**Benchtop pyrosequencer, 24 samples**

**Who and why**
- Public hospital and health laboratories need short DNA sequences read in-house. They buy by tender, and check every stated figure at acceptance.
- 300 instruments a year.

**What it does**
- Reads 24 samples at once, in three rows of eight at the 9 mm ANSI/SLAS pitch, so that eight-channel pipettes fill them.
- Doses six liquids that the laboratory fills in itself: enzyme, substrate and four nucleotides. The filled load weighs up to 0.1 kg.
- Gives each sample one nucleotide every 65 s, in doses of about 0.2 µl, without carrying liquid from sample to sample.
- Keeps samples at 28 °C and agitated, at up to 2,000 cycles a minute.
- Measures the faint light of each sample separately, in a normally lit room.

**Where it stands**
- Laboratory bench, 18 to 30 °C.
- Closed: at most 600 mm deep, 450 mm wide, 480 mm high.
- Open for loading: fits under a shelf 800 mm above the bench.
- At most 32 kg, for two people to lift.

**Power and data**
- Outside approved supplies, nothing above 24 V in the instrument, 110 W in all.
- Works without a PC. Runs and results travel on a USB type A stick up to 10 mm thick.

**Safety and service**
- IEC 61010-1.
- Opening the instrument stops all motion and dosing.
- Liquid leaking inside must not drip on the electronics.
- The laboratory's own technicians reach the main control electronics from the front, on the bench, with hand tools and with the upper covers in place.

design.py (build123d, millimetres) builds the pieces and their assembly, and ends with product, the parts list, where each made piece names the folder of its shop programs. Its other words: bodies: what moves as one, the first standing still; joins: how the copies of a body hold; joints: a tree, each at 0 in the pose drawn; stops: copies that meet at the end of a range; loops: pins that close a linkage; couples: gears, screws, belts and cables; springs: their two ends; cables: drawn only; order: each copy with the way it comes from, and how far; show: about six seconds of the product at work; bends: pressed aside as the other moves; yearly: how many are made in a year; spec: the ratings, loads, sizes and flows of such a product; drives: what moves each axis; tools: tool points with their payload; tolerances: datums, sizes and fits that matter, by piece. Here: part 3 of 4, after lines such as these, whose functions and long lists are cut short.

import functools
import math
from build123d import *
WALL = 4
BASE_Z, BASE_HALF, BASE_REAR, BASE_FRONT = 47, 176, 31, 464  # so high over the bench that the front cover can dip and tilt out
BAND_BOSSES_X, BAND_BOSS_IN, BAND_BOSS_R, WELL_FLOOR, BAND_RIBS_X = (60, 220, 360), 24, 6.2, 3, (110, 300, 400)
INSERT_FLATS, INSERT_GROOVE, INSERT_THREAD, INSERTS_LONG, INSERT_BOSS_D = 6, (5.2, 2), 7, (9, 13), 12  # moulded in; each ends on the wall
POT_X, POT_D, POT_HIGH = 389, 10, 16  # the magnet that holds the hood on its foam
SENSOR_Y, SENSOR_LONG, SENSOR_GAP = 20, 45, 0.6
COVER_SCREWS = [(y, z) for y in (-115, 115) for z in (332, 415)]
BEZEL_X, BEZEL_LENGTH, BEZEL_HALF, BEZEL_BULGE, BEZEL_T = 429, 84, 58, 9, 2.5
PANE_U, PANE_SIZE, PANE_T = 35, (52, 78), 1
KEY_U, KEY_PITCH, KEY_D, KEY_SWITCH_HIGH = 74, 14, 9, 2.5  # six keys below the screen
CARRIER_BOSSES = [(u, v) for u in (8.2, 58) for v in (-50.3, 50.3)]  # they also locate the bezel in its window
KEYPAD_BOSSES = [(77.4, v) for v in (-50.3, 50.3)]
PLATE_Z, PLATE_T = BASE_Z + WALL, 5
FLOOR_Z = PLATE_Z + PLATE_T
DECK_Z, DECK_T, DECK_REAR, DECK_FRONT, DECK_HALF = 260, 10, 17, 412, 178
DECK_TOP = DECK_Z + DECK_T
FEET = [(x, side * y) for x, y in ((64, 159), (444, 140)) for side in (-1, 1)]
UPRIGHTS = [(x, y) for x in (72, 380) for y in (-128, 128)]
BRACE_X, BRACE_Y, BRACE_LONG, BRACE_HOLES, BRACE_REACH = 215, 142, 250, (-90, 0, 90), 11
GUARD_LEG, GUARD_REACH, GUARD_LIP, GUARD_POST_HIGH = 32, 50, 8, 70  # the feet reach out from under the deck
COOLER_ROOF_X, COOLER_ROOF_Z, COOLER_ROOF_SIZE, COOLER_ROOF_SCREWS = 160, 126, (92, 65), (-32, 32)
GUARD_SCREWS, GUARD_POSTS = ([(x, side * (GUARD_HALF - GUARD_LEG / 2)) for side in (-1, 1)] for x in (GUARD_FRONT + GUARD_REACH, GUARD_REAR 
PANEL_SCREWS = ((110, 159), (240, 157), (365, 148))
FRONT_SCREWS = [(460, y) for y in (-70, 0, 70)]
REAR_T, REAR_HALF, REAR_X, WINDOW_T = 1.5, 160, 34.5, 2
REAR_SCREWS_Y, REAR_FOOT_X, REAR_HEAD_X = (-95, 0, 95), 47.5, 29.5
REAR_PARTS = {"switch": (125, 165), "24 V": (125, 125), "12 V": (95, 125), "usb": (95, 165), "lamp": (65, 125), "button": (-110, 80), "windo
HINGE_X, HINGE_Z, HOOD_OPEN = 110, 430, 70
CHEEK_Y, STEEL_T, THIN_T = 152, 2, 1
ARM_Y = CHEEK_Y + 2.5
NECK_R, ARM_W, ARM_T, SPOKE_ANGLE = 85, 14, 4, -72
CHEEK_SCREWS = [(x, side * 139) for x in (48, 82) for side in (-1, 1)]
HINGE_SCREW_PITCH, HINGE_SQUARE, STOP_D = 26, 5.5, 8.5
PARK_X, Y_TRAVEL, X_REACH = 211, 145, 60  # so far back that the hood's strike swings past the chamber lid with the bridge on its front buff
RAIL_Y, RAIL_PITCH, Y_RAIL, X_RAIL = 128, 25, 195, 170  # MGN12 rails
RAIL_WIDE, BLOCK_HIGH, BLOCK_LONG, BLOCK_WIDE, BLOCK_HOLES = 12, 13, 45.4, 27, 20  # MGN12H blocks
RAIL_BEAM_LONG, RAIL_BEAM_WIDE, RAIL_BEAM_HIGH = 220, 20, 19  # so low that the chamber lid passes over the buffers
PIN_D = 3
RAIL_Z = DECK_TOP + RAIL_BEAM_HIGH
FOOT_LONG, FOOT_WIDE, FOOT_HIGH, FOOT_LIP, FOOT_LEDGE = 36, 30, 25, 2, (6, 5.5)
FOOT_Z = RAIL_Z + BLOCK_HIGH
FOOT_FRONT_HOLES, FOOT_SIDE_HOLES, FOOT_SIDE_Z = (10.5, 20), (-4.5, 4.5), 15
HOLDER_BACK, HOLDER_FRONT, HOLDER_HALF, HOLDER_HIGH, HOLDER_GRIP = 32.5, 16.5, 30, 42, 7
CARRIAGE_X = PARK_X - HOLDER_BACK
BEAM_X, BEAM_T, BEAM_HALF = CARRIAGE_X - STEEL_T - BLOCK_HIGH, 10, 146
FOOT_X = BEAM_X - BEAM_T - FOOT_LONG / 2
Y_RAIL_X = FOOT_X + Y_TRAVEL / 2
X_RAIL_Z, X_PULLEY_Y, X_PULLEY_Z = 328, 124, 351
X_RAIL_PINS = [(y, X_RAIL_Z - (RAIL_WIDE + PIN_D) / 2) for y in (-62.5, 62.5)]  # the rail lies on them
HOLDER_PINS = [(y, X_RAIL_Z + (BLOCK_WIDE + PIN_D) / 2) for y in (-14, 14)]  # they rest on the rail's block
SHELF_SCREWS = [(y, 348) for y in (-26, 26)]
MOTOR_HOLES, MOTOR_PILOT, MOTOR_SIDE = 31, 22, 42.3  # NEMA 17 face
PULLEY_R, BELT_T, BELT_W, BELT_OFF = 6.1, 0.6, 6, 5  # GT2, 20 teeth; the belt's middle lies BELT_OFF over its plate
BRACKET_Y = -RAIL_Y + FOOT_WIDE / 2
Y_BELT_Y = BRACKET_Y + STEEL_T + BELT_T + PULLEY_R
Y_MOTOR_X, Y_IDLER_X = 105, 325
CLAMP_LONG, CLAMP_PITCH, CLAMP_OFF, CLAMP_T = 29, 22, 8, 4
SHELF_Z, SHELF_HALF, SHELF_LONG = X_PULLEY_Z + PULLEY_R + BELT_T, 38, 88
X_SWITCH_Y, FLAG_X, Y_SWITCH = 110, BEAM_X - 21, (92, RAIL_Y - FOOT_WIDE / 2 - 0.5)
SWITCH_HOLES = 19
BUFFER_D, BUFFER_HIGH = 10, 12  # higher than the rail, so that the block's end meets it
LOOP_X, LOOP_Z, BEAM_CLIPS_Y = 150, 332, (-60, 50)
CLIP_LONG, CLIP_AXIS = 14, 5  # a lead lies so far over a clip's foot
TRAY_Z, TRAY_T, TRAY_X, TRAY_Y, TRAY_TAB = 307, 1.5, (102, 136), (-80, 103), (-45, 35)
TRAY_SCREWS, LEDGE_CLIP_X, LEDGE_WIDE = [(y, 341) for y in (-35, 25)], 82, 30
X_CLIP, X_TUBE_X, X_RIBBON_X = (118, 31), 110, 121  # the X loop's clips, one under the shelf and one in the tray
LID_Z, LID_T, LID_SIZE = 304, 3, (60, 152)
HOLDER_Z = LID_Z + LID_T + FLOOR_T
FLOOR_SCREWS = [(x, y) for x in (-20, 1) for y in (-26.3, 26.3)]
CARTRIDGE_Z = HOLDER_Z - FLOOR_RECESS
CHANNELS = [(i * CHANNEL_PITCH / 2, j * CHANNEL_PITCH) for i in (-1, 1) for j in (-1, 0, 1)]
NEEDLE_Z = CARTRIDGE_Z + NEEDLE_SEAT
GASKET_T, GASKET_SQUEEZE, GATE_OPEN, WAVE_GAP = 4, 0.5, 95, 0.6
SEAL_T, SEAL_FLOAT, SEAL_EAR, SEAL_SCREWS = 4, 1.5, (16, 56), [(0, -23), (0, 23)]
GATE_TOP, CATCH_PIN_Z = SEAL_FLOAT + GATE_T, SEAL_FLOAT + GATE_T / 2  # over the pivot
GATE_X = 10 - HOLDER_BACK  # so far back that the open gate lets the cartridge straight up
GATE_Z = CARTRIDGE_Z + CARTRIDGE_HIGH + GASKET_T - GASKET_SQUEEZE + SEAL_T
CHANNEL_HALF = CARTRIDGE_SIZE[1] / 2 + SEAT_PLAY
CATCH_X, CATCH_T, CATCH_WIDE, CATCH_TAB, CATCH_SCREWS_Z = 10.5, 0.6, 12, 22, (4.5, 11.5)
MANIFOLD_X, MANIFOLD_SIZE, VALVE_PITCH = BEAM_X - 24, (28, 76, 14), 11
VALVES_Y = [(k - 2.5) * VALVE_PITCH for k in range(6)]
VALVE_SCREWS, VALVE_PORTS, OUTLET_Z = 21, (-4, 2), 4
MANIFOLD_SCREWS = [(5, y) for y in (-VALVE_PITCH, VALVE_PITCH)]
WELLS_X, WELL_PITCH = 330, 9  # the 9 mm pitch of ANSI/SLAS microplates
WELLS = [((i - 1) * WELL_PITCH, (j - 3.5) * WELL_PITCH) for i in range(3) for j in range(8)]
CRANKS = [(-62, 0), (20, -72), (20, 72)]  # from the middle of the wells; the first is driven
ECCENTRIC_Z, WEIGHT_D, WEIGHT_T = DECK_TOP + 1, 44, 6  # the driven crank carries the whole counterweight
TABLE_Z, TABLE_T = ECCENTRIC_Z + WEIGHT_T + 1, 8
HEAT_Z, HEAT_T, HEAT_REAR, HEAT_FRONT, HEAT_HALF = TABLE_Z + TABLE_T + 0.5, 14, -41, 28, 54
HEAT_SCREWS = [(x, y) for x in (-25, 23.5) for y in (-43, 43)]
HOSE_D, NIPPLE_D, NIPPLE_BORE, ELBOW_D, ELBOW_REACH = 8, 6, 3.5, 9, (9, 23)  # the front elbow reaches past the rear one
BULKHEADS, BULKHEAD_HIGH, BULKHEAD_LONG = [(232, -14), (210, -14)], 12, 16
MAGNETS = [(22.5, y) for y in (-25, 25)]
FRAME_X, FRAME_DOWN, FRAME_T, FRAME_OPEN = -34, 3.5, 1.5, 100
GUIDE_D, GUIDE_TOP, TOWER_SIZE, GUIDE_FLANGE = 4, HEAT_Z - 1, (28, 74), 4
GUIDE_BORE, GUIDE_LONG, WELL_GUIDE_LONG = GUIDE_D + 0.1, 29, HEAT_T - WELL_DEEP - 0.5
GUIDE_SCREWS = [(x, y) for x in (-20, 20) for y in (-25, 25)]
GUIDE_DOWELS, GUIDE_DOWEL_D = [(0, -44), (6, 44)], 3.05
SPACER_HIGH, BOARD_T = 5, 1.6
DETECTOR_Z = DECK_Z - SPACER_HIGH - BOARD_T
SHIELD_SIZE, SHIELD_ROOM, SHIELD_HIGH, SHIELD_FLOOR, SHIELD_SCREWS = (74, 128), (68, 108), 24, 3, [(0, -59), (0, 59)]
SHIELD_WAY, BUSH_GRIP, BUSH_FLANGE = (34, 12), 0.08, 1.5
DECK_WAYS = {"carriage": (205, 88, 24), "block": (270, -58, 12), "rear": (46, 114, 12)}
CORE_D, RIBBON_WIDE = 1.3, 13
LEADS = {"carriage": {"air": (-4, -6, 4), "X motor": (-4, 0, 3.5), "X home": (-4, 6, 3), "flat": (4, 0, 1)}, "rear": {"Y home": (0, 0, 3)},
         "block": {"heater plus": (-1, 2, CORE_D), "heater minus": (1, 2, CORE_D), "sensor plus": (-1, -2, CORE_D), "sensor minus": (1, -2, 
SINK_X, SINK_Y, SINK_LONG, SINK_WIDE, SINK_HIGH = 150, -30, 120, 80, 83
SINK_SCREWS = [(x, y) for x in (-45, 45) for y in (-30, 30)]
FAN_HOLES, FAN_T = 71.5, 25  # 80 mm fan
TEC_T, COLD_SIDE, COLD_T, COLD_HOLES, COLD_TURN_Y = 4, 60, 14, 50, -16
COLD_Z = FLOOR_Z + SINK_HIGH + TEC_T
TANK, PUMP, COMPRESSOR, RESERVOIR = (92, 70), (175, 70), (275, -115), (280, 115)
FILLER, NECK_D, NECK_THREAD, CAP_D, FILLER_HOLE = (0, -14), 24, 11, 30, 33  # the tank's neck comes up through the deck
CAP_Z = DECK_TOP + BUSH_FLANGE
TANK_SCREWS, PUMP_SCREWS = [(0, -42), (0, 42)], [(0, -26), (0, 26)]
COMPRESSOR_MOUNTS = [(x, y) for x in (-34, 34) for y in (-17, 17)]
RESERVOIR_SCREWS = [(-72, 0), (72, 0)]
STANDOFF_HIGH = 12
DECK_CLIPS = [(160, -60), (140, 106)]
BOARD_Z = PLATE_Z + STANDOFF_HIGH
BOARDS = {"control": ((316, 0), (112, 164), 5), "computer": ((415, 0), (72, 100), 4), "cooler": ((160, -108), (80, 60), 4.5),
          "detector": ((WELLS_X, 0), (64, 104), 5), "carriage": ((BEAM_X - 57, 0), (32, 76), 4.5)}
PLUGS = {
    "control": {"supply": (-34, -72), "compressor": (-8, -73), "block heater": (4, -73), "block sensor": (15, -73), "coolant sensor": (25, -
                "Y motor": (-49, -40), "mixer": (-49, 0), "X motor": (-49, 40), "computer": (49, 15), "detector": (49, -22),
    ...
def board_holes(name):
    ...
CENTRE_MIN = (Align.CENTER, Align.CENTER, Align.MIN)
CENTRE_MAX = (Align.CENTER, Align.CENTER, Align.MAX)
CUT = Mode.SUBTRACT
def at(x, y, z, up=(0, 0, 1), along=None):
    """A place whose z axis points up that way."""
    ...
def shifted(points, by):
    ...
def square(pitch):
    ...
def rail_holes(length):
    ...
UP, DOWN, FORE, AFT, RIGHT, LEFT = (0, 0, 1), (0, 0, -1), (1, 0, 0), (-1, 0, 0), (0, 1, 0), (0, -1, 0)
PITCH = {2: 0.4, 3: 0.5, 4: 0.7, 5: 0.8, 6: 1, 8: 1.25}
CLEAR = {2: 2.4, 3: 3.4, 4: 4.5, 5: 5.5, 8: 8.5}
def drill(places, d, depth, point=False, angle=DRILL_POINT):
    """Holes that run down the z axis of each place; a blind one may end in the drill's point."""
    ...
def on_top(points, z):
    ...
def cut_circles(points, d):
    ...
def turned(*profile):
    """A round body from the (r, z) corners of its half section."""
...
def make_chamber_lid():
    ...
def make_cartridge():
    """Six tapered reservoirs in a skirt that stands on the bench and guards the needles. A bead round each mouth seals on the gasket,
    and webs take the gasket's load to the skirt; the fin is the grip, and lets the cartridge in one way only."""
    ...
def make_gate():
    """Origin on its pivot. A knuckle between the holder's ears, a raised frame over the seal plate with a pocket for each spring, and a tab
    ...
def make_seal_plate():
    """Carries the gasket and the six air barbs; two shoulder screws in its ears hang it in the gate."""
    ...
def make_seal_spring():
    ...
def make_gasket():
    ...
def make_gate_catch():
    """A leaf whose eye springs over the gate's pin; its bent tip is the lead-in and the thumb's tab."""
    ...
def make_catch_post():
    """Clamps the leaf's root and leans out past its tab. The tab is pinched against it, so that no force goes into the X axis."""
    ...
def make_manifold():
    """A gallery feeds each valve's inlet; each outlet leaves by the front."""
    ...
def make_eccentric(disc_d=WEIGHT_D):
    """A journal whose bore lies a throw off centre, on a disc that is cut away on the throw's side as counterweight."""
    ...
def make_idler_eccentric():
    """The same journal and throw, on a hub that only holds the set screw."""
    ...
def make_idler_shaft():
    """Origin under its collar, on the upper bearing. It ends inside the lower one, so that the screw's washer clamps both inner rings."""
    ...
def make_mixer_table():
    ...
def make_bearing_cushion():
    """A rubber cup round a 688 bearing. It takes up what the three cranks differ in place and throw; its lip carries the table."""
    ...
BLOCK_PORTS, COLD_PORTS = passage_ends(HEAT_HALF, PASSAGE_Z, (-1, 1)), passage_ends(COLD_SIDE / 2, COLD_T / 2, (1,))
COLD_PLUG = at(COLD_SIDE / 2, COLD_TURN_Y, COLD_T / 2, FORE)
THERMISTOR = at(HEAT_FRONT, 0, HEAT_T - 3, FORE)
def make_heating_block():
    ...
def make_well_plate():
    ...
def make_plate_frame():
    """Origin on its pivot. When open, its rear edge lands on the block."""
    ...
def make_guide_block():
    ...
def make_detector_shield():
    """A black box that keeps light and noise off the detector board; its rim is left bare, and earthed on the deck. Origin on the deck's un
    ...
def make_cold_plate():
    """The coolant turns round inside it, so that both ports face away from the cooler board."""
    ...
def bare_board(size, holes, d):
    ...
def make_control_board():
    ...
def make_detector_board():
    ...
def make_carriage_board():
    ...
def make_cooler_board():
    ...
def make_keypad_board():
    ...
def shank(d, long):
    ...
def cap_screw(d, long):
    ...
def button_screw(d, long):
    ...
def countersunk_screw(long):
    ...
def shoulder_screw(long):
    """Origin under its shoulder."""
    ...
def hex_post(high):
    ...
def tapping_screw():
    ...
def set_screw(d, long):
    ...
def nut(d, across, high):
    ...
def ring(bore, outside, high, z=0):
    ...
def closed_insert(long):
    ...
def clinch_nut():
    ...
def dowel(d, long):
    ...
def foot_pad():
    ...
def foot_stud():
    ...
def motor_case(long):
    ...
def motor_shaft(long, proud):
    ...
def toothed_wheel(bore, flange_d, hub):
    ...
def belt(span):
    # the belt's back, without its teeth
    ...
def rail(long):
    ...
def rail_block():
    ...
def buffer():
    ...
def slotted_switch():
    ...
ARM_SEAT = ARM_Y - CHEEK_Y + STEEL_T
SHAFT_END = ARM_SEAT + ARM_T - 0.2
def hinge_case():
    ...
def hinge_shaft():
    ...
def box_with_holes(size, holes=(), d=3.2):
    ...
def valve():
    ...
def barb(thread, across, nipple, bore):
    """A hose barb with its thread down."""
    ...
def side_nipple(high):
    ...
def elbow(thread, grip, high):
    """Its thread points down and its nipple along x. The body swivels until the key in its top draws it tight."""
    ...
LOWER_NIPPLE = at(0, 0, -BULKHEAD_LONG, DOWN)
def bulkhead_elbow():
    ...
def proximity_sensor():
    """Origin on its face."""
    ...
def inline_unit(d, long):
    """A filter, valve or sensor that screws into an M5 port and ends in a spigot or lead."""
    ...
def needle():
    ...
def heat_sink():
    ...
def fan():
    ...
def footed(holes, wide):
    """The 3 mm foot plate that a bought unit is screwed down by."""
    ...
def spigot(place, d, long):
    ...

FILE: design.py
TANK_PORTS, PUMP_PORTS = [at(31, 0, z, FORE) for z in (22, 105)], [at(-20, 0, 22, AFT), Pos(-12, 0, 40)]


def tank():
    with BuildPart() as unit:
        with BuildSketch():
            RectangleRounded(62, 70, 8)
        extrude(amount=125)
        fillet(unit.edges().group_by(Axis.Z)[-1], 6)
        footed(TANK_SCREWS, 14)
        spigot(Pos(*FILLER, 125), NECK_D, CAP_Z + NECK_THREAD - FLOOR_Z - 125)
        for place in TANK_PORTS:
            spigot(place, 6, 12)
    return unit.part


def tank_cap():
    return turned((NECK_D / 2, 0), (CAP_D / 2, 0), (CAP_D / 2, NECK_THREAD + 2), (0, NECK_THREAD + 2), (0, NECK_THREAD), (NECK_D / 2, NECK_THREAD))


def pot_magnet():
    with BuildPart() as magnet:
        Cylinder(POT_D / 2, POT_HIGH, align=CENTRE_MIN)
        drill([at(0, 0, 0, DOWN)], 4, 7.5)
    return magnet.part


def pump():
    with BuildPart() as unit:
        footed(PUMP_SCREWS, 14)
        with Locations((0, 0, 2)):
            Box(24, 24, 10, align=CENTRE_MIN)
        spigot(at(-20, 0, 22, FORE), 38, 16)
        spigot(at(-4, 0, 22, FORE), 32, 30)
        for place in PUMP_PORTS:
            spigot(place, 6, 12)
    return unit.part


def compressor():
    with BuildPart() as unit:
        with BuildSketch():
            RectangleRounded(80, 46, 5)
            cut_circles(COMPRESSOR_MOUNTS, CLEAR[4])
        extrude(amount=2)
        with Locations((14, 0, 2)):
            Box(28, 32, 52, align=CENTRE_MIN)
        spigot(at(0, 0, 18, AFT), 30, 28)
        for y in (-8, 8):
            spigot(Pos(14, y, 54), 4, 10)
    return unit.part


def rubber_mount():
    with BuildPart() as mount:
        add(turned(*shank(4, PLATE_T), (5, 0), (5, 12), (0, 12)))
        drill([Pos(0, 0, 12)], 4, 5)
    return mount.part


RESERVOIR_PORTS = (-42, -14, 14, 42)


def reservoir():
    with BuildPart() as unit:
        with Locations(at(0, 0, 27, FORE)):
            Cylinder(25, 128)
        fillet(unit.edges().filter_by(GeomType.CIRCLE), 10)
        footed(RESERVOIR_SCREWS, 16)
        with Locations((0, 0, 48)):
            Box(104, 16, 10, align=CENTRE_MIN)
        drill(on_top([(x, 0) for x in RESERVOIR_PORTS], 58), 5, 7)
    return unit.part


def computer():
    with BuildPart() as unit:
        add(bare_board(BOARDS["computer"][1], board_holes("computer"), 3.2))
        for x, y, size in ((0, 0, (36, 40, 12)), (27, 22, (14, 15, 14)), (27, -18, (8, 30, 5)), (-29, 0, (5, 50, 8))):
            with Locations((x, y, BOARD_T)):
                Box(*size, align=CENTRE_MIN)
    return unit.part


def usb_a_socket():
    with BuildPart() as socket:
        Box(*USB_BODY, align=CENTRE_MAX)
        Box(12.5, 5.1, 9, align=CENTRE_MAX, mode=CUT)  # USB type A
        with Locations((0, 1, -0.5)):
            Box(11, 1.8, 9, align=CENTRE_MAX)
    return socket.part


def snap_in(face, body, deep):
    """A panel part with a bezel, and a barb behind the panel on two sides."""
    with BuildPart() as unit:
        Box(*face, 2, align=CENTRE_MIN)
        Box(*body, deep, align=CENTRE_MAX)
        with BuildSketch(Plane.XZ) as barbs:
            for way in (-1, 1):
                x = way * body[0] / 2
                Polygon(*[(x, -REAR_T), (x + way * 0.5, -REAR_T), (x, -REAR_T - 4)][::-way], align=None)
        extrude(barbs.sketch, 2, both=True)
    return unit.part


def rocker_switch():
    with BuildPart() as unit:
        add(snap_in((21, 15), (19, 12.7), 14))
        with BuildSketch(Plane.XZ):
            Polygon((-8, 2), (8, 2), (8, 5), (0, 3), (-8, 2.5), align=None)
        extrude(amount=5, both=True)
    return unit.part


def usb_b_socket():
    with BuildPart() as unit:
        add(snap_in((16, 15), (12.2, 11.2), 15))
        with Locations((0, 0, 2)):
            Box(8.5, 7.8, 9, align=CENTRE_MAX, mode=CUT)  # USB type B
    return unit.part


def threaded_panel_part(*front):
    return turned((0, -13), (3.25, -13), (3.25, -8), (4, -8), (4, 0), (5, 0), (5, 2), *front)


def keyed_socket():
    with BuildPart() as socket:
        add(turned((0, -18), (6, -18), (6, -12), (8, -12), (8, 0), (9.5, 0), (9.5, 2), (6.3, 2), (6.3, -8), (0, -8)))
        with Locations((0, 0, -8)):
            with PolarLocations(3.3, 4, 45):
                Cylinder(0.75, 7, align=CENTRE_MIN)
            with Locations((0, 6, 0)):
                Box(2, 2, 9, align=CENTRE_MIN)
    return socket.part


def grommet(hole, leads):
    """A split rubber plug that closes round each lead."""
    with BuildPart() as plug:
        Cylinder((hole + BUSH_GRIP) / 2, DECK_T, align=CENTRE_MIN)
        with Locations((0, 0, DECK_T)):
            Cylinder(hole / 2 + 2, BUSH_FLANGE, align=CENTRE_MIN)
        with BuildSketch():
            for name, (x, y, d) in leads.items():
                with Locations((x, y)):
                    Rectangle(d, RIBBON_WIDE) if name == "flat" else Circle(d / 2)
        extrude(amount=DECK_T + BUSH_FLANGE, mode=CUT)
    return plug.part


def oblong_grommet():
    """Its flange lies under z = 0."""
    with BuildPart() as bush:
        for grow, high in ((BUSH_GRIP, SHIELD_FLOOR), (4, -BUSH_FLANGE)):
            with BuildSketch():
                SlotOverall(*[size + grow for size in SHIELD_WAY], rotation=90)
                Circle(2, mode=CUT)
            extrude(amount=high)
    return bush.part


def cable_clip(wide, high):
    with BuildPart() as clip:
        Box(CLIP_LONG, wide + 4, high + 3, align=CENTRE_MIN)
        with Locations((0, 0, 1.5)):
            Box(CLIP_LONG, wide, high, align=CENTRE_MIN, mode=CUT)
    return clip.part

# ---------------------------------------------------------------- where things stand
def facing(points, z, up=UP):
    return [at(x, y, z, up, FORE) for x, y in points]


def on(place, points, z=0, flip=False):
    return [place * Pos(x, y, z) * Rot(180 * flip, 0, 0) for x, y in points]


SIDES = (-1, 1)
HEAD = Pos(PARK_X, 0, 0)
GATE = Pos(PARK_X + GATE_X, 0, GATE_Z)
SEAL_TOP = HEAD * Pos(0, 0, GATE_Z)
SENSOR = Pos(POT_X, SENSOR_Y, DECK_TOP + POT_HIGH - SENSOR_GAP)
HEAT = Pos(WELLS_X, 0, HEAT_Z)
MANIFOLD = Pos(MANIFOLD_X, 0, SHELF_Z + STEEL_T)
SINK = Pos(SINK_X, SINK_Y, FLOOR_Z)
COLD = Pos(SINK_X, SINK_Y, COLD_Z)
FAN = at(SINK_X - SINK_LONG / 2, SINK_Y, FLOOR_Z + SINK_HIGH / 2, AFT, RIGHT)
CATCH = at(PARK_X + CATCH_X, HOLDER_HALF, HOLDER_Z, RIGHT, AFT)
Y_DRIVE, Y_IDLE = Pos(Y_MOTOR_X, Y_BELT_Y, DECK_TOP), Pos(Y_IDLER_X, Y_BELT_Y, DECK_TOP)
X_DRIVE, X_IDLE = (at(BEAM_X, side * X_PULLEY_Y, X_PULLEY_Z, FORE, RIGHT) for side in SIDES)
DRIVES, IDLERS = (Y_DRIVE, X_DRIVE), (Y_IDLE, X_IDLE)
MIXER = Pos(*SHAFTS[0], DECK_Z)
Y_RAILS = [Pos(Y_RAIL_X, side * RAIL_Y, RAIL_Z) for side in SIDES]
X_GUIDE = at(BEAM_X, 0, X_RAIL_Z, FORE, RIGHT)
BRIDGE_FEET = [Pos(FOOT_X, side * RAIL_Y, FOOT_Z) for side in SIDES]
BRACKET = at(FOOT_X, BRACKET_Y + STEEL_T, HANGER_Z, LEFT, FORE)
FLAG = at(FOOT_X, -BRACKET_Y, HANGER_Z, LEFT, FORE)
CLAMPS = [at(FOOT_X, BRACKET_Y + STEEL_T, DECK_TOP + BELT_OFF, LEFT, FORE), at(X_CLAMP_X, 0, SHELF_Z, UP, RIGHT)]
SWITCHES = [Pos(*Y_SWITCH, DECK_TOP), at(BEAM_X - BEAM_T, X_SWITCH_Y, SHELF_Z + STEEL_T / 2, AFT, LEFT)]
HINGES = [at(HINGE_X, side * (CHEEK_Y - STEEL_T), HINGE_Z, (0, side, 0), FORE) for side in SIDES]
JOURNALS = shifted(CRANKS, (WELLS_X, 0))
REAR_NUTS = facing([(REAR_FOOT_X, y) for y in REAR_SCREWS_Y], FLOOR_Z + REAR_T) + facing([(REAR_HEAD_X, y) for y in REAR_SCREWS_Y], DECK_Z - REAR_T, DOWN)
M8_PARTS = [REAR_PARTS[name] for name in ("12 V", "lamp", "button")]
BARBS = [COLD * p for p in COLD_PORTS] + [HEAT * p for p in BLOCK_PORTS[:2]]
ELBOWS, DECK_ELBOWS = [HEAT * p * Rot(0, 0, 180) for p in BLOCK_PORTS[2:]], [at(x, y, DECK_TOP, UP, RIGHT) for x, y in BULKHEADS]
ELBOW_ENDS = [p * side_nipple(reach) for p, reach in zip(ELBOWS, ELBOW_REACH)]
UPPER_ENDS, LOWER_ENDS = ([p * end for p in DECK_ELBOWS] for end in (side_nipple(BULKHEAD_HIGH), LOWER_NIPPLE))
NECK = Pos(*TANK) * Pos(*FILLER)
SPIGOTS = [Pos(*TANK, FLOOR_Z) * p for p in TANK_PORTS] + [Pos(*PUMP, FLOOR_Z) * p for p in PUMP_PORTS]
AIR_PORTS = [Pos(RESERVOIR[0] + x, RESERVOIR[1], FLOOR_Z + 58) for x in RESERVOIR_PORTS]
LOOP_CLIPS = [Pos(LOOP_X, DECK_WAYS["carriage"][1], DECK_TOP), *facing(DECK_CLIPS, DECK_Z, DOWN), *[at(BEAM_X - BEAM_T, y, LOOP_Z, AFT, RIGHT) for y in BEAM_CLIPS_Y],
              Pos(LEDGE_CLIP_X, DECK_WAYS["carriage"][1], LOOP_Z - CLIP_AXIS), at(*X_CLIP, TRAY_Z + TRAY_T, UP, RIGHT), at(*X_CLIP, SHELF_Z, DOWN, RIGHT)]
LOCK_WASHER_T = 0.5

if __name__ == "__main__":
    m3 = {long: cap_screw(3, long) for long in (6, 8, 10, 12, 16, 25, 30)}
    m4 = {long: cap_screw(4, long) for long in (8, 10, 16, 25, 30)}
    pan3, long_pan3, pan4 = button_screw(3, 6), button_screw(3, 8), {long: button_screw(4, long) for long in (6, 8, 10, 12, 16)}
    m5, m2, sunk, tapping, grub, clinch = cap_screw(5, 16), cap_screw(2, 8), countersunk_screw(16), tapping_screw(), set_screw(3, 4), clinch_nut()
    m8_nut, m4_nut, panel_nut, standoff = nut(8, 13, 6.8), nut(4, 7, 3.2), nut(8, 13, 4), ring(3, 4.2, STANDOFF_HIGH)
    insert, long_insert = map(closed_insert, INSERTS_LONG)
    washer3, washer4, spacer, magnet = ring(3.2, 7, 0.5), ring(4.3, 9, 0.8), ring(3.2, 6, SPACER_HIGH), dowel(6, 3)
    pins = {long: dowel(PIN_D, long) for long in (10, 12, 16)}
    rings_695, rings_688 = (ring(5, 7.6, 4), ring(7.6, 13, 4)), (ring(8, 10.6, 5), ring(10.6, 16, 5))
    pad, stud, upright, rail_beam, bridge_foot, belt_clamp = foot_pad(), foot_stud(), make_upright(), make_rail_beam(), make_bridge_foot(), make_belt_clamp()
    stepper, stepper_shaft, pulley, idler, sleeve = motor_case(40), motor_shaft(40, 25), toothed_wheel(5, 16, 7), toothed_wheel(7.04, 17, 0), ring(4.1, 7, 10) + ring(4.1, 11, 0.4)
    y_rail, block, bumper, switch, hinge, hinge_pin = rail(Y_RAIL), rail_block(), buffer(), slotted_switch(), hinge_case(), hinge_shaft()
    idler_eccentric, idler_shaft, mount = make_idler_eccentric(), make_idler_shaft(), rubber_mount()
    guide, well_guide = (turned((0, 0), (GUIDE_D / 2, 0), (GUIDE_D / 2, long), (0, long)) for long in (GUIDE_LONG, WELL_GUIDE_LONG))
    air_valve, air_barb, hose_barb, tip, lid_foil = valve(), barb(3, 4.5, 2, 1), barb(6, 8, NIPPLE_D, NIPPLE_BORE), needle(), box_with_holes((44, 34, 0.4))
    probe, cut_out, loop_clip = dowel(2.4, 11), box_with_holes((7, 14, 3.5)), cable_clip(22, 7)
    grommets = {name: Pos(x, y, DECK_Z) * grommet(d, LEADS[name]) for name, (x, y, d) in DECK_WAYS.items()}
    brace, hose_clip = make_side_brace(), ring(6, 9.5, 4)
    stop, m5_nut, guard_post, lock3, lock4 = cap_screw(5, 8), nut(5, 8, 4.7), hex_post(GUARD_POST_HIGH), ring(3.2, 6, LOCK_WASHER_T), ring(4.3, 8, LOCK_WASHER_T)
    cushion, seal_spring, seal_screw, bulkhead = make_bearing_cushion(), make_seal_spring(), shoulder_screw(GATE_TOP + SEAL_FLOAT), bulkhead_elbow()
    assembly = Compound(children=[
        Pos(0, 0, PLATE_Z) * make_base_plate(),  # Base plate-1
        *[Pos(x, y, 0) * pad for x, y in FEET],  # Foot pad
        *[Pos(x, y, 0) * stud for x, y in FEET],  # Foot stud
        *[Pos(x, y, z) * m8_nut for z in (PLATE_Z - 6.8, FLOOR_Z) for x, y in FEET],  # Foot nut
        *[Pos(x, y, FLOOR_Z) * upright for x, y in UPRIGHTS],  # Upright
        *[p * m5 for p in facing(UPRIGHTS, PLATE_Z, DOWN) + facing(UPRIGHTS, DECK_TOP - 5.5)],  # Upright screw
        *[at(BRACE_X, side * BRACE_Y, FLOOR_Z, (0, side, 0), (-side, 0, 0)) * brace for side in SIDES],  # Side brace
        *[p * clinch for p in facing(BRACE_SCREWS, DECK_Z - STEEL_T, DOWN)],  # Brace nut
        at(COOLER_ROOF_X, -BRACE_Y, COOLER_ROOF_Z, RIGHT, AFT) * make_cooler_roof(),  # Cooler roof-1
        *[at(COOLER_ROOF_X + x, STEEL_T - BRACE_Y, COOLER_ROOF_Z, RIGHT) * clinch for x in COOLER_ROOF_SCREWS],  # Roof nut
        *[at(COOLER_ROOF_X + x, -BRACE_Y - STEEL_T, COOLER_ROOF_Z, LEFT) * pan4[8] for x in COOLER_ROOF_SCREWS],  # Roof screw
        *[p * pan4[6] for p in facing(BRACE_SCREWS + GUARD_SCREWS, FLOOR_Z + STEEL_T)],  # Floor screw
        *[p * lock4 for p in facing(BRACE_SCREWS, DECK_TOP)],  # Brace washer
        *[p * pan4[16] for p in facing(BRACE_SCREWS, DECK_TOP + LOCK_WASHER_T)],  # Brace screw
        Pos(0, 0, FLOOR_Z) * make_splash_guard(),  # Splash guard-1
        *[p * guard_post for p in facing(GUARD_POSTS, FLOOR_Z)],  # Guard post
        *[p * bumper for p in facing(GUARD_POSTS, FLOOR_Z + GUARD_POST_HIGH)],  # Guard buffer
        *[Pos(x, y, PLATE_Z) * standoff for x, y in LOWER_BOARD_HOLES],  # Standoff
        Pos(*BOARDS["control"][0], BOARD_Z) * make_control_board(),  # Control board-1
        Pos(*BOARDS["computer"][0], BOARD_Z) * computer(),  # Computer-1
        Pos(*BOARDS["cooler"][0], BOARD_Z) * make_cooler_board(),  # Cooler board-1
        *[p * pan3 for p in facing(LOWER_BOARD_HOLES, BOARD_Z + BOARD_T)],  # Board screw
        SINK * heat_sink(),  # Heat sink-1
        *[p * pan4[12] for p in on(SINK, SINK_SCREWS, -PLATE_T, True)],  # Sink screw
        FAN * fan(),  # Fan-1
        *[p * m4[30] for p in on(FAN, square(FAN_HOLES), FAN_T)],  # Fan screw
        SINK * Pos(0, 0, SINK_HIGH) * box_with_holes((40, 40, TEC_T)),  # Peltier module-1
        COLD * make_cold_plate(),  # Cold plate-1
        *[p * m3[25] for p in on(COLD, square(COLD_HOLES), COLD_T)],  # Cold plate screw
        COLD * COLD_PLUG * set_screw(6, 6),  # Passage plug-1
        *[p * hose_barb for p in BARBS],  # Coolant barb
        ELBOWS[0] * elbow(6, 6, ELBOW_REACH[0]),  # Short elbow-1
        ELBOWS[1] * elbow(6, 6, ELBOW_REACH[1]),  # Long elbow-1
        *[p * bulkhead for p in DECK_ELBOWS],  # Bulkhead elbow
        *[p * panel_nut for p in facing(BULKHEADS, DECK_Z, DOWN)],  # Bulkhead nut
        *[p * Pos(0, 0, z) * hose_clip for ends, z in ((BARBS + SPIGOTS, 7.5), (ELBOW_ENDS + UPPER_ENDS + LOWER_ENDS, 4.5)) for p in ends],  # Hose clip
        *[p * Pos(0, 0, -11) * probe for p in (COLD * Pos(0, 0, COLD_T), HEAT * THERMISTOR)],  # Thermistor
        Pos(*TANK, FLOOR_Z) * tank(),  # Coolant tank-1
        NECK * Pos(0, 0, CAP_Z) * tank_cap(),  # Tank cap-1
        Pos(*PUMP, FLOOR_Z) * pump(),  # Coolant pump-1
        Pos(*RESERVOIR, FLOOR_Z) * reservoir(),  # Air reservoir-1
        *[p * m4[8] for p in facing(shifted(TANK_SCREWS, TANK) + shifted(PUMP_SCREWS, PUMP) + shifted(RESERVOIR_SCREWS, RESERVOIR), FLOOR_Z + 3)],  # Unit screw with thread lock
        AIR_PORTS[0] * inline_unit(11, 22),  # Check valve-1
        AIR_PORTS[1] * inline_unit(17, 28),  # Pressure sensor-1
        AIR_PORTS[2] * inline_unit(15, 30),  # Bleed valve-1
        AIR_PORTS[3] * inline_unit(20, 34),  # Air filter-1
        *[p * mount for p in facing(shifted(COMPRESSOR_MOUNTS, COMPRESSOR), FLOOR_Z)],  # Compressor mount
        Pos(*COMPRESSOR, FLOOR_Z + 12) * compressor(),  # Compressor-1
        *[p * pan4[6] for p in facing(shifted(COMPRESSOR_MOUNTS, COMPRESSOR), FLOOR_Z + 14)],  # Compressor screw
        REAR * make_rear_panel(),  # Rear panel-1
        *[p * clinch for p in REAR_NUTS],  # Rear nut
        *[p * pan4[10] for p in facing([(REAR_FOOT_X, y) for y in REAR_SCREWS_Y], PLATE_Z, DOWN)],  # Rear foot screw
        *[p * pan4[16] for p in facing([(REAR_HEAD_X, y) for y in REAR_SCREWS_Y], DECK_TOP)],  # Rear head screw
        REAR * Pos(*REAR_PARTS["switch"]) * rocker_switch(),  # Power switch-1
        REAR * Pos(*REAR_PARTS["usb"]) * usb_b_socket(),  # Rear USB socket-1
        REAR * Pos(*REAR_PARTS["24 V"]) * keyed_socket(),  # Keyed DC inlet-1
        REAR * Pos(*REAR_PARTS["24 V"], -REAR_T) * Rot(180, 0, 0) * nut(16, 24, 8),  # Inlet nut-1
        REAR * Pos(*M8_PARTS[0]) * threaded_panel_part((2.8, 2), (2.8, -7), (1, -7), (1, 1), (0, 1)),  # DC inlet-1
        REAR * Pos(*M8_PARTS[1]) * threaded_panel_part((2.5, 2), (1.5, 4), (0, 4.5)),  # Cooler lamp-1
        REAR * Pos(*M8_PARTS[2]) * threaded_panel_part((2.5, 2), (2.5, 6), (0, 6)),  # Level light button-1
        *[p * panel_nut for p in on(REAR, M8_PARTS, -REAR_T, True)],  # Panel nut
        REAR * Pos(*REAR_PARTS["window"], -REAR_T - WINDOW_T) * make_level_window(),  # Level window-1
        REAR * Pos(*REAR_PARTS["window"]) * Pos(20, 0, -REAR_T - 4) * box_with_holes((8, 50, 4)),  # Level light-1
        Pos(0, 0, DECK_Z) * make_deck(),  # Deck-1
        Pos(0, 0, DECK_TOP) * make_deck_seal(),  # Deck seal-1
        Location() * grommets["carriage"],  # Carriage grommet-1
        Location() * grommets["block"],  # Block grommet-1
        Location() * grommets["rear"],  # Sensor grommet-1
        NECK * Pos(0, 0, DECK_Z) * grommet(FILLER_HOLE, {"neck": (0, 0, NECK_D)}),  # Neck grommet-1
        Pos(POT_X, 0, DECK_TOP) * pot_magnet(),  # Hood magnet-1
        at(POT_X, 0, DECK_Z, DOWN) * m4[16],  # Magnet screw-1
        SENSOR * proximity_sensor(),  # Hood sensor-1
        *[at(POT_X, SENSOR_Y, z, way) * panel_nut for z, way in ((DECK_TOP, UP), (DECK_Z, DOWN))],  # Sensor nut
        *[p * loop_clip for p in LOOP_CLIPS],  # Loop clip
        Pos(WELLS_X, 0, DECK_TOP) * make_guide_block(),  # Light guide block-1
        *[Pos(WELLS_X + x, y, GUIDE_TOP - GUIDE_LONG) * guide for x, y in WELLS],  # Light guide
        *[Pos(WELLS_X + x, y, DECK_TOP - 6) * pins[10] for x, y in GUIDE_DOWELS],  # Guide dowel
        *[p * m3[10] for p in on(Pos(WELLS_X, 0, DECK_TOP), GUIDE_SCREWS, GUIDE_FLANGE)],  # Guide screw
        Pos(WELLS_X, 0, DETECTOR_Z) * make_detector_board(),  # Detector board-1
        *[p * spacer for p in on(Pos(WELLS_X, 0, DETECTOR_Z), board_holes("detector"), BOARD_T)],  # Detector spacer
        *[p * m3[12] for p in on(Pos(WELLS_X, 0, DETECTOR_Z), board_holes("detector"), 0, True)],  # Detector screw
        Pos(WELLS_X, 0, DECK_Z) * make_detector_shield(),  # Detector shield-1
        Pos(WELLS_X, 0, DECK_Z - SHIELD_HIGH) * Pos(*PLUGS["detector"]["control"]) * oblong_grommet(),  # Shield grommet-1
        *[p * lock3 for p in on(Pos(WELLS_X, 0, DECK_Z), SHIELD_SCREWS, -SHIELD_HIGH, True)],  # Shield washer
        *[p * m3[30] for p in on(Pos(WELLS_X, 0, DECK_Z), SHIELD_SCREWS, -SHIELD_HIGH - LOCK_WASHER_T, True)],  # Shield screw
        MIXER * motor_case(45),  # Mixer motor-1
        MIXER * motor_shaft(45, 23),  # Mixer rotor-1
        *[p * Pos(0, 0, -DECK_T) * stepper for p in DRIVES],  # Stepper
        *[p * Pos(0, 0, -DECK_T) * stepper_shaft for p in DRIVES],  # Stepper rotor
        *[q * m3[10] for p in (MIXER * Pos(0, 0, DECK_T), *DRIVES) for q in on(p, square(MOTOR_HOLES), -4)],  # Motor screw with thread lock
        *[Pos(x, y, DECK_TOP - z) * rings_695[0] for x, y in SHAFTS[1:] for z in (8, 4)],  # Idler bearing inner
        *[Pos(x, y, DECK_TOP - z) * rings_695[1] for x, y in SHAFTS[1:] for z in (8, 4)],  # Idler bearing outer
        *[Pos(x, y, DECK_TOP) * idler_shaft for x, y in SHAFTS[1:]],  # Idler shaft
        *[p * washer3 for p in facing(SHAFTS[1:], DECK_TOP - 8, DOWN)],  # Shaft washer
        *[p * pan3 for p in facing(SHAFTS[1:], DECK_TOP - 8.5, DOWN)],  # Shaft screw with thread lock
        Pos(*JOURNALS[0], ECCENTRIC_Z) * make_eccentric(),  # Eccentric-1
        *[Pos(x, y, ECCENTRIC_Z) * idler_eccentric for x, y in JOURNALS[1:]],  # Idler eccentric
        *[at(x + r + 4, y, ECCENTRIC_Z + WEIGHT_T / 2, FORE) * grub for (x, y), r in zip(SHAFTS, (2, 2.49, 2.49))],  # Eccentric set screw with thread lock
        *[Pos(x, y, TABLE_Z) * rings_688[0] for x, y in JOURNALS],  # Table bearing inner
        *[Pos(x, y, TABLE_Z) * rings_688[1] for x, y in JOURNALS],  # Table bearing outer
        *[Pos(x, y, TABLE_Z) * cushion for x, y in JOURNALS[1:]],  # Bearing cushion
        Pos(WELLS_X, 0, TABLE_Z) * make_mixer_table(),  # Mixer table-1
        *[p * washer3 for p in on(HEAT, HEAT_SCREWS, -0.5)],  # Insulating washer
        HEAT * make_heating_block(),  # Heating block-1
        *[p * well_guide for p in on(HEAT, WELLS)],  # Well guide
        *[p * m3[16] for p in on(HEAT, HEAT_SCREWS, HEAT_T - 4)],  # Block screw with thread lock
        HEAT * at(HEAT_REAR, 10, HEAT_T / 2, AFT, UP) * box_with_holes((10, 76, 0.4)),  # Block heater-1
        *[p * cut_out for p in (HEAT * at(HEAT_REAR, -40, HEAT_T / 2, AFT, UP), HEAD * Pos(26, -54, LID_Z + LID_T))],  # Thermal cut-out
        *[p * magnet for p in on(HEAT, MAGNETS, HEAT_T - 2.2)],  # Frame magnet
        HEAT * Pos(0, 0, HEAT_T) * make_well_plate(),  # Well plate-1
        HEAT * Pos(FRAME_X, 0, HEAT_T - FRAME_DOWN) * make_plate_frame(),  # Plate frame-1
        *[HEAT * at(FRAME_X, side * (HEAT_HALF - 9), HEAT_T - FRAME_DOWN, (0, side, 0)) * pins[12] for side in SIDES],  # Frame pin
        *[p * Pos(0, 0, -RAIL_BEAM_HIGH) * rail_beam for p in Y_RAILS],  # Rail beam
        *[Pos(x, y, DECK_TOP - 6) * pins[10] for x, y in BEAM_DOWELS],  # Rail beam dowel
        *[p * m4[16] for p in facing(BEAM_SCREWS, DECK_Z, DOWN)],  # Rail beam screw
        *[p * y_rail for p in Y_RAILS],  # Y rail
        *[q * m3[10] for p in Y_RAILS for q in on(p, [(x, 0) for x in rail_holes(Y_RAIL)], 3.5)],  # Y rail screw
        *[p * Pos(0, 0, -BLOCK_HIGH) * block for p in BRIDGE_FEET],  # Y rail block
        *[p * Pos(way * (long + BUFFER_D) / 2, 0, 0) * bumper for p, long in zip((*Y_RAILS, X_GUIDE), (Y_RAIL, Y_RAIL, X_RAIL)) for way in SIDES],  # Buffer
        *[p * pulley for p in DRIVES],  # Pulley
        *[p * at(6, 0, 12.5, FORE) * grub for p in DRIVES],  # Pulley set screw with thread lock
        *[p * sleeve for p in IDLERS],  # Idler sleeve
        *[p * idler for p in IDLERS],  # Idler wheel
        *[p * Pos(0, 0, 10) * m4[25] for p in IDLERS],  # Idler screw
        *[p * Pos(0, 0, -DECK_T - 0.8) * washer4 for p in IDLERS],  # Idler washer
        *[p * Pos(0, 0, -DECK_T - 4) * m4_nut for p in IDLERS],  # Idler nut with thread lock
        Pos((Y_MOTOR_X + Y_IDLER_X) / 2, Y_BELT_Y, DECK_TOP) * belt(Y_IDLER_X - Y_MOTOR_X),  # Y belt-1
        at(BEAM_X, 0, X_PULLEY_Z, FORE, RIGHT) * belt(2 * X_PULLEY_Y),  # X belt-1
        *[p * switch for p in SWITCHES],  # Home switch
        *[q * m3[8] for p in SWITCHES for q in on(p, [(0, way * SWITCH_HOLES / 2) for way in SIDES], 3)],  # Switch screw
        *[p * bridge_foot for p in BRIDGE_FEET],  # Bridge foot
        *[q * m3[25] for p in BRIDGE_FEET for q in on(p, square(BLOCK_HOLES), FOOT_HIGH - 3)],  # Bridge foot screw
        BEAM * make_bridge_beam(),  # Bridge beam-1
        *[p * m4[16] for p in on(BEAM, [(side * RAIL_Y, FOOT_Z + z) for side in SIDES for z in FOOT_FRONT_HOLES])],  # Bridge beam screw
        Location() * make_loop_tray(),  # Loop tray-1
        *[p * long_pan3 for p in on(BEAM, TRAY_SCREWS, -BEAM_T - TRAY_T, True)],  # Tray screw with thread lock
        BRACKET * make_belt_bracket(),  # Belt bracket-1
        FLAG * make_home_flag(),  # Home flag-1
        *[p * m3[8] for p in on(BRACKET, [(x, 0) for x in FOOT_SIDE_HOLES], 0, True) + on(FLAG, [(x, 0) for x in FOOT_SIDE_HOLES], THIN_T)],  # Hanger screw
        *[p * belt_clamp for p in CLAMPS],  # Belt clamp
        *[q * pan3 for p in CLAMPS for q in on(p, [(way * CLAMP_PITCH / 2, CLAMP_OFF) for way in SIDES], STEEL_T)],  # Clamp screw with thread lock
        *[p * pins[12] for p in on(BEAM, X_RAIL_PINS, -BEAM_T)],  # X rail pin
        X_GUIDE * rail(X_RAIL),  # X rail-1
        *[p * m3[10] for p in on(X_GUIDE, [(x, 0) for x in rail_holes(X_RAIL)], 3.5)],  # X rail screw
        X_GUIDE * block,  # X rail block-1
        Location() * make_carriage_plate(),  # Carriage plate-1
        HEAD * Pos(0, 0, HOLDER_Z) * make_holder(),  # Cartridge holder-1
        *[at(CARRIAGE_X + HOLDER_GRIP, y, z, AFT) * pins[12] for y, z in HOLDER_PINS],  # Holder pin
        *[at(CARRIAGE_X - STEEL_T, y, z, AFT) * long_pan3 for y, z in SHELF_SCREWS],  # Shelf screw with thread lock
        *[p * m3[12] for p in on(X_GUIDE, square(BLOCK_HOLES), BLOCK_HIGH + STEEL_T + HOLDER_GRIP)],  # Holder screw
        HEAD * Pos(0, 0, LID_Z + LID_T) * make_holder_floor(),  # Holder floor-1
        HEAD * Pos(0, 0, LID_Z) * make_chamber_lid(),  # Chamber lid-1
        *[p * sunk for p in on(HEAD, FLOOR_SCREWS, LID_Z, True)],  # Lid screw
        *[HEAD * Pos(-2, side * 54, LID_Z + LID_T) * lid_foil for side in SIDES],  # Lid heater
        HEAD * Pos(25, 54, LID_Z + LID_T) * box_with_holes((5, 12, 1.5)),  # Lid thermistor-1
        HEAD * Pos(0, 0, CARTRIDGE_Z) * make_cartridge(),  # Cartridge-1
        *[p * tip for p in on(HEAD, CHANNELS, NEEDLE_Z)],  # Needle
        GATE * make_gate(),  # Gate-1
        SEAL_TOP * Pos(0, 0, -SEAL_T) * make_seal_plate(),  # Seal plate-1
        SEAL_TOP * Pos(0, 0, -SEAL_T - GASKET_T) * make_gasket(),  # Gasket-1
        *[p * seal_spring for p in on(SEAL_TOP, SEAL_SCREWS)],  # Seal spring
        *[p * seal_screw for p in on(SEAL_TOP, SEAL_SCREWS)],  # Seal screw with thread lock
        *[p * air_barb for p in on(SEAL_TOP, CHANNELS)],  # Gate barb
        *[GATE * at(0, side * (HOLDER_HALF - 16), 0, (0, side, 0)) * pins[16] for side in SIDES],  # Gate pin
        *[GATE * at(0, side * CHANNEL_HALF, 0, (0, -side, 0)) * washer3 for side in SIDES],  # Gate friction washer
        *[GATE * at(GATE_STOP.X, side * HOLDER_HALF, GATE_STOP.Y, (0, -side, 0)) * pins[12] for side in SIDES],  # Gate stop pin
        GATE * at(CATCH_X - GATE_X, HOLDER_HALF - 9.5, CATCH_PIN_Z, RIGHT) * pins[12],  # Catch pin-1
        CATCH * make_gate_catch(),  # Gate catch-1
        CATCH * Pos(0, 0, CATCH_T) * make_catch_post(),  # Catch post-1
        *[p * long_pan3 for p in on(CATCH, [(0, z) for z in CATCH_SCREWS_Z], CATCH_T + STEEL_T)],  # Catch screw with thread lock
        MANIFOLD * make_manifold(),  # Manifold-1
        *[p * m3[8] for p in on(MANIFOLD, MANIFOLD_SCREWS, -STEEL_T, True)],  # Manifold screw with thread lock
        *[p * air_valve for p in on(MANIFOLD, [(0, y) for y in VALVES_Y], MANIFOLD_SIZE[2])],  # Dispense valve
        *[p * m2 for p in on(MANIFOLD, [(way * VALVE_SCREWS / 2, y) for y in VALVES_Y for way in SIDES], MANIFOLD_SIZE[2] + 3)],  # Valve screw
        *[MANIFOLD * at(MANIFOLD_SIZE[0] / 2, y, OUTLET_Z, FORE) * air_barb for y in VALVES_Y],  # Manifold barb
        MANIFOLD * at(VALVE_PORTS[0], -MANIFOLD_SIZE[1] / 2, 6, LEFT) * set_screw(5, 5),  # Gallery plug-1
        MANIFOLD * at(VALVE_PORTS[0], MANIFOLD_SIZE[1] / 2, 6, RIGHT) * barb(5, 7, 3, 2),  # Supply barb-1
        *[Pos(x, y, SHELF_Z) * standoff for x, y in CARRIAGE_BOARD_HOLES],  # Carriage standoff
        Pos(*BOARDS["carriage"][0], SHELF_Z + STANDOFF_HIGH) * make_carriage_board(),  # Carriage board-1

        *[p * pan3 for p in facing(CARRIAGE_BOARD_HOLES, SHELF_Z + STANDOFF_HIGH + BOARD_T)],  # Carriage board screw
        Location() * make_left_panel(),  # Left panel-1
        Location() * make_right_panel(),  # Right panel-1
        Location() * make_front_cover(),  # Front cover-1
        *[p * pan4[8] for p in facing([(x, side * y) for side in SIDES for x, y in PANEL_SCREWS] + FRONT_SCREWS, BASE_Z, DOWN)],  # Panel screw
        Location() * make_band(),  # Waist band-1
        *[p * pan4[12] for p in facing(BAND_BOSSES, DECK_TOP + WELL_FLOOR)],  # Band screw
        SCREEN * make_bezel(),  # Bezel-1
        SCREEN * Pos(PANE_U, 0, BEZEL_T - PANE_T) * make_pane(),  # Screen pane-1
        SCREEN * Pos(PANE_U - 0.5, 0, -WALL) * box_with_holes((56, 88, 3.2)),  # Screen-1
        SCREEN * Pos(0, 0, -WALL - REAR_T) * make_screen_carrier(),  # Screen carrier-1
        SCREEN * Pos(KEY_U, 0, -WALL) * make_key_mat(),  # Key mat-1
        SCREEN * Pos(KEY_U, 0, -WALL - BOARD_T) * make_keypad_board(),  # Keypad board-1
        *[p * tapping for p in on(SCREEN, CARRIER_BOSSES, -WALL - REAR_T, True) + on(SCREEN, KEYPAD_BOSSES, -WALL - BOARD_T, True)],  # Bezel screw
        Location() * make_usb_surround(),  # USB surround-1
        USB_SOCKET * usb_a_socket(),  # Front USB socket-1
        Location() * make_hinge_bridge(),  # Hinge bridge-1
        *[cover_screw(y, z) * Pos(0, 0, -WALL - STEEL_T) * Rot(180, 0, 0) * clinch for y, z in COVER_SCREWS],  # Cover nut
        *[p * m4[10] for p in facing(CHEEK_SCREWS, DECK_TOP + STEEL_T)],  # Hinge bridge screw
        *[p * hinge for p in HINGES],  # Torque hinge
        *[p * hinge_pin for p in HINGES],  # Torque hinge shaft
        *[q * pan3 for p in HINGES for q in on(p, [(way * HINGE_SCREW_PITCH / 2, 0) for way in SIDES], STEEL_T)],  # Hinge screw
        *[at(HINGE_STOP[0], side * CHEEK_Y, HINGE_STOP[1], (0, side, 0)) * stop for side in SIDES],  # Hood stop
        *[at(HINGE_STOP[0], side * (CHEEK_Y - STEEL_T), HINGE_STOP[1], (0, -side, 0)) * m5_nut for side in SIDES],  # Hood stop nut
        Pos(HINGE_X, -ARM_Y, HINGE_Z) * make_left_arm(),  # Left hood arm-1
        Pos(HINGE_X, ARM_Y, HINGE_Z) * make_right_arm(),  # Right hood arm-1
        *[p * Pos(0, 0, ARM_SEAT + ARM_T) * washer3 for p in HINGES],  # Arm washer
        *[p * Pos(0, 0, ARM_SEAT + ARM_T + 0.5) * m3[6] for p in HINGES],  # Arm screw with thread lock
        Location() * make_hood(),  # Hood-1
        *[p * insert for p in SHORT_INSERTS],  # Hood insert
        *[p * long_insert for p in LONG_INSERTS],  # Long hood insert
        *[p * Pos(0, 0, ARM_T) * m4[10] for p in HOOD_BOSSES],  # Hood screw
        Pos(POT_X, 0, DECK_TOP + POT_HIGH) * make_hood_strike(),  # Hood strike-1
        *[p * Pos(0, 0, STEEL_T) * pan4[8] for p in STRIKE_BOSSES],  # Strike screw
        SEAL * make_light_seal(),  # Light trap strip-1
        Location() * make_top_cover(),  # Top cover-1
        SEAM * make_seam_strip(),  # Seam strip-1
        *[cover_screw(y, z) * pan4[8] for y, z in COVER_SCREWS],  # Cover screw
    ])


# ---------------------------------------------------------------- the product
def n(piece, *numbers):
    """Names of copies: n("Pin", 3) is Pin-1 to Pin-3, n("Pin", 4, 6) is Pin-4 to Pin-6."""
    first, last = numbers if len(numbers) == 2 else (1, *(numbers or (1,)))
    return [f"{piece}-{k}" for k in range(first, last + 1)]


def made(folder, material, finish, **more):
    return {"folder": folder, "material": material, "finish": finish, **more}


def unit(name, material, finish, grams, *threads, **more):
    return {"bought": name, "material": material, "finish": finish, "grams": grams, **({"threads": [t for some in threads for t in some]} if threads else {}), **more}


def threads(places, d, long, male=False, pitch=None):
    return [{"male": male, "d": d, "pitch": pitch or PITCH[d], "from": list(p.position), "to": list((p * Pos(0, 0, -long)).position)} for p in places]


def stem(d, long, pitch=None):
    return threads([Pos()], d, long, True, pitch)


BLUE, GREY = "#0a4fa0 paint", "#c6c9d0 paint"
ALU, STEEL, ANODISED = "aluminium 6061-T6", "steel DC01", "aluminium"
STEPPER, MIXER_MOTOR = "stepper motor NEMA 17, 1.8 degrees, 0.4 N m, 1.2 A", "brushless motor 42 mm with Hall sensors, 24 V 20 W, 0.05 N m"
Y_GUIDE_NAME, X_GUIDE_NAME = "profile rail MGN12 x 195 with block MGN12H", "profile rail MGN12 x 170 with block MGN12H"
IDLER, HINGE, FOOT = "GT2 idler, 20 teeth, on two shielded ball bearings and a flanged sleeve", "torque hinge insert 2 N m", "levelling foot 30 x M8 x 50"
MOTOR_THREADS, BLOCK_THREADS = threads(on_top(square(MOTOR_HOLES), 0), 3, 4.5), threads(on_top(square(BLOCK_HOLES), BLOCK_HIGH), 3, 3.5)
STANDARD = {
    "ISO4762 M2x8": ["Valve screw"], "ISO4762 M3x6": ["Arm screw with thread lock"],
    "ISO4762 M3x8": ["Switch screw", "Hanger screw", "Manifold screw with thread lock"],
    "ISO4762 M3x10": ["Guide screw", "Motor screw with thread lock", "Y rail screw", "X rail screw"], "ISO4762 M3x12": ["Detector screw", "Holder screw"],
    "ISO4762 M3x16": ["Block screw with thread lock"], "ISO4762 M3x25": ["Cold plate screw", "Bridge foot screw"], "ISO4762 M3x30": ["Shield screw"],
    "ISO4762 M5x8": ["Hood stop"], "ISO4762 M4x8": ["Unit screw with thread lock"], "ISO4762 M4x10": ["Hinge bridge screw", "Hood screw"],
    "ISO4762 M4x16": ["Rail beam screw", "Bridge beam screw", "Magnet screw"], "ISO4762 M4x25": ["Idler screw"], "ISO4762 M4x30": ["Fan screw"], "ISO4762 M5x16": ["Upright screw"],
    "ISO7380 M3x6": ["Board screw", "Clamp screw with thread lock", "Shaft screw with thread lock", "Carriage board screw", "Hinge screw"],
    "ISO7380 M3x8": ["Catch screw with thread lock", "Shelf screw with thread lock", "Tray screw with thread lock"], "ISO7380 M4x6": ["Compressor screw", "Floor screw"],
    "ISO7380 M4x8": ["Panel screw", "Cover screw", "Strike screw", "Roof screw"], "ISO7380 M4x12": ["Sink screw", "Band screw"], "ISO7380 M4x10": ["Rear foot screw"],
    "ISO7380 M4x16": ["Rear head screw", "Brace screw"],
    "ISO10642 M3x16": ["Lid screw"], "TAPPING 2.2x6.5": ["Bezel screw"], "ISO4026 M3x4": ["Eccentric set screw with thread lock", "Pulley set screw with thread lock"], "ISO4026 M5x5": ["Gallery plug"],
    "ISO4032 M8": ["Foot nut"], "ISO4032 M5": ["Hood stop nut"], "ISO4032 M4": ["Idler nut with thread lock"],
    "ISO4035 M8x1": ["Panel nut", "Sensor nut", "Bulkhead nut"], "ISO4035 M16x1": ["Inlet nut"], "ISO4026 M6x6": ["Passage plug"], "CLINCH M4": ["Rear nut", "Cover nut", "Brace nut", "Roof nut"],
    "STANDOFF M3x12": ["Standoff", "Carriage standoff"], "ISO7089 M3": ["Arm washer", "Shaft washer"], "ISO7089 M4": ["Idler washer"],
    "NYLON M3": ["Insulating washer"], "DIN137 M3": ["Gate friction washer"], "MAGNET 6x3": ["Frame magnet"], "JACK 5.5x2.1": ["DC inlet"],
    "ISO2338 3x10": ["Guide dowel", "Rail beam dowel"], "ISO2338 3x12": ["Frame pin", "Gate stop pin", "Catch pin", "X rail pin", "Holder pin"], "ISO2338 3x16": ["Gate pin"],
    "BEARING 695": ["Idler bearing inner", "Idler bearing outer"], "BEARING 688": ["Table bearing inner", "Table bearing outer"]}

pieces = {
    "Hood": made("hood", "ABS", BLUE), "Top cover": made("top_cover", "ABS", BLUE), "Waist band": made("band", "ABS", BLUE),
    "Left panel": made("left_panel", "ABS", GREY), "Right panel": made("right_panel", "ABS", GREY), "Front cover": made("front_cover", "ABS", GREY),
    "Bezel": made("bezel", "ABS", "#c9c4c0 paint"), "Screen pane": made("pane", "acrylic", "clear"), "Key mat": made("key_mat", "silicone", "#bdb9b6 plastic"),
    "Screen carrier": made("screen_carrier", STEEL, "zinc steel"), "USB surround": made("usb_surround", "PA12", BLUE),
    "Light trap strip": made("light_seal", "foam", "black foam"), "Seam strip": made("seam_strip", "foam", "black foam"),
    "Base plate": made("base_plate", "mild steel S235", "zinc steel"), "Upright": made("upright", ALU, ANODISED), "Deck": made("deck", ALU, ANODISED),
    "Side brace": made("side_brace", STEEL, "zinc steel"), "Splash guard": made("splash_guard", STEEL, "zinc steel"),
    "Cooler roof": made("cooler_roof", STEEL, "zinc steel"),
    "Rear panel": made("rear_panel", STEEL, GREY), "Level window": made("level_window", "acrylic", "clear"),
    "Hinge bridge": made("hinge_bridge", STEEL, "zinc steel"), "Left hood arm": made("left_arm", "structural steel S355", "zinc steel"),
    "Right hood arm": made("right_arm", "structural steel S355", "zinc steel"),
    "Rail beam": made("rail_beam", ALU, ANODISED), "Bridge foot": made("bridge_foot", ALU, ANODISED), "Bridge beam": made("bridge_beam", ALU, ANODISED),
    "Belt clamp": made("belt_clamp", ALU, ANODISED), "Belt bracket": made("belt_bracket", STEEL, "zinc steel"), "Home flag": made("home_flag", STEEL, "zinc steel"),
    "Carriage plate": made("carriage_plate", STEEL, "zinc steel"), "Cartridge holder": made("holder", ALU, "black anodised aluminium"),
    "Holder floor": made("holder_floor", "acetal (POM)", "black plastic"), "Chamber lid": made("chamber_lid", ALU, "black anodised aluminium"),
    "Cartridge": made("cartridge", "PP", "white plastic"), "Gate": made("gate", ALU, ANODISED), "Gasket": made("gasket", "silicone", "red rubber"),  # 20 Shore A: 50 N on the six beads
    "Gate catch": made("gate_catch", "stainless spring steel 301", "stainless steel", flexible=True), "Manifold": made("manifold", ALU, ANODISED),
    "Eccentric": made("eccentric", "brass C360", "brass"), "Idler shaft": made("idler_shaft", "stainless steel 303", "stainless steel"),
    "Mixer table": made("mixer_table", ALU, ANODISED), "Heating block": made("heating_block", ALU, "black anodised aluminium"),
    "Well plate": made("well_plate", "PS", "clear"), "Plate frame": made("plate_frame", "stainless steel 430", "stainless steel"),
    "Light guide block": made("guide_block", ALU, "black anodised aluminium"), "Detector shield": made("detector_shield", ALU, "black anodised aluminium"),
    "Cold plate": made("cold_plate", ALU, ANODISED), "Deck seal": made("deck_seal", "foam", "black foam"),
    "Hood strike": made("hood_strike", STEEL, "zinc steel"), "Catch post": made("catch_post", STEEL, "zinc steel"),
    **{f"{name} board": made(f"{name.lower()}_board", "FR4", "green plastic") for name in ("Control", "Detector", "Carriage", "Cooler", "Keypad")},
    "Loop tray": made("loop_tray", STEEL, "zinc steel"), "Bearing cushion": made("bearing_cushion", "rubber NBR", "black rubber"),
    "Seal plate": made("seal_plate", ALU, ANODISED), "Seal spring": made("seal_spring", "stainless steel 304", "stainless steel"),
    "Idler eccentric": made("idler_eccentric", "brass C360", "brass"),
    **{piece: {"bought": name} for name, some in STANDARD.items() for piece in some},
    "Foot pad": unit(FOOT, "rubber", "black rubber", 10), "Foot stud": unit(FOOT, "steel", "chrome", 26, threads([Pos(0, 0, 64)], 8, 50.5, True)),
    "Stepper": unit(STEPPER, "steel", "black paint", 280, MOTOR_THREADS), "Stepper rotor": unit(STEPPER, "steel", "steel", 9),
    "Mixer motor": unit(MIXER_MOTOR, "steel", "black paint", 310, MOTOR_THREADS), "Mixer rotor": unit(MIXER_MOTOR, "steel", "steel", 9),
    "Pulley": unit("GT2 pulley, 20 teeth, bore 5", "aluminium", "aluminium", 6, threads([at(8, 0, 12.5, FORE)], 3, 5.5)),
    "Idler sleeve": unit(IDLER, "steel", "steel", 2), "Idler wheel": unit(IDLER, "aluminium", "aluminium", 5),
    "Y belt": unit("toothed belt GT2, 6 wide, 480 long", "rubber", "black rubber", 4), "X belt": unit("toothed belt GT2, 6 wide, 536 long", "rubber", "black rubber", 5),
    "Y rail": unit(Y_GUIDE_NAME, "stainless steel", "stainless steel", 127), "Y rail block": unit(Y_GUIDE_NAME, "stainless steel", "stainless steel", 54, BLOCK_THREADS),
    "X rail": unit(X_GUIDE_NAME, "stainless steel", "stainless steel", 110), "X rail block": unit(X_GUIDE_NAME, "stainless steel", "stainless steel", 54, BLOCK_THREADS),
    **{piece: unit("rubber buffer 10 x 12 with M3 stud", "rubber", "black rubber", 2, stem(3, 6)) for piece in ("Buffer", "Guard buffer")},
    **{piece: unit(f"closed mould-in insert M4 x {long}, hexagon 6 with groove", "brass", "brass", grams, threads([Pos()], 4, INSERT_THREAD))
       for piece, long, grams in zip(("Hood insert", "Long hood insert"), INSERTS_LONG, (1.5, 2.5))},
    "Guard post": unit("hexagon spacer M3 x 70, male and female", "steel", "zinc steel", 14, stem(3, PLATE_T), threads([Pos(0, 0, GUARD_POST_HIGH)], 3, 8)),
    "Seal screw with thread lock": unit("shoulder screw 4 x 12, M3", "stainless steel", "stainless steel", 2, stem(3, SEAL_T)),
    "Shield washer": unit("serrated lock washer DIN 6798 A 3.2", "stainless steel", "stainless steel", 0.05),
    "Brace washer": unit("serrated lock washer DIN 6798 A 4.3", "stainless steel", "stainless steel", 0.1),
    "Home switch": unit("slotted optical home switch, 5 mm slot, 5 V", "PC", "black plastic", 3),
    "Torque hinge": unit(HINGE, "zinc", "zinc", 22, threads(on_top([(way * HINGE_SCREW_PITCH / 2, 0) for way in SIDES], 0), 3, 4)),
    "Torque hinge shaft": unit(HINGE, "steel", "steel", 9, threads([Pos(0, 0, SHAFT_END)], 3, 7)),
    "Hood sensor": unit("inductive proximity sensor M8 x 1, flush, 1 mm, PNP, 24 V", "stainless steel", "stainless steel", 12, stem(8, SENSOR_LONG - 5, 1)),
    "Dispense valve": unit("3-way solenoid valve, 10 mm, 24 V 0.5 W, with face seal", "PBT", "dark grey plastic", 7),
    "Gate barb": unit("hose barb M3 with sealing ring, for 1.5 mm bore", "brass", "nickel", 0.6, stem(3, 3.5)), "Manifold barb": unit("hose barb M3 with sealing ring, for 1.5 mm bore", "brass", "nickel", 0.6, stem(3, 3.5)),
    "Supply barb": unit("hose barb M5 with sealing ring, for 4 mm tube", "brass", "nickel", 2, stem(5, 5)),
    "Coolant barb": unit("hose barb M6 with sealing ring, for 5 mm bore", "stainless steel", "stainless steel", 3, stem(6, 6)),
    "Short elbow": unit("swivel elbow M6 with sealing ring, barb for 5 mm bore", "stainless steel", "stainless steel", 8, stem(6, 6)),
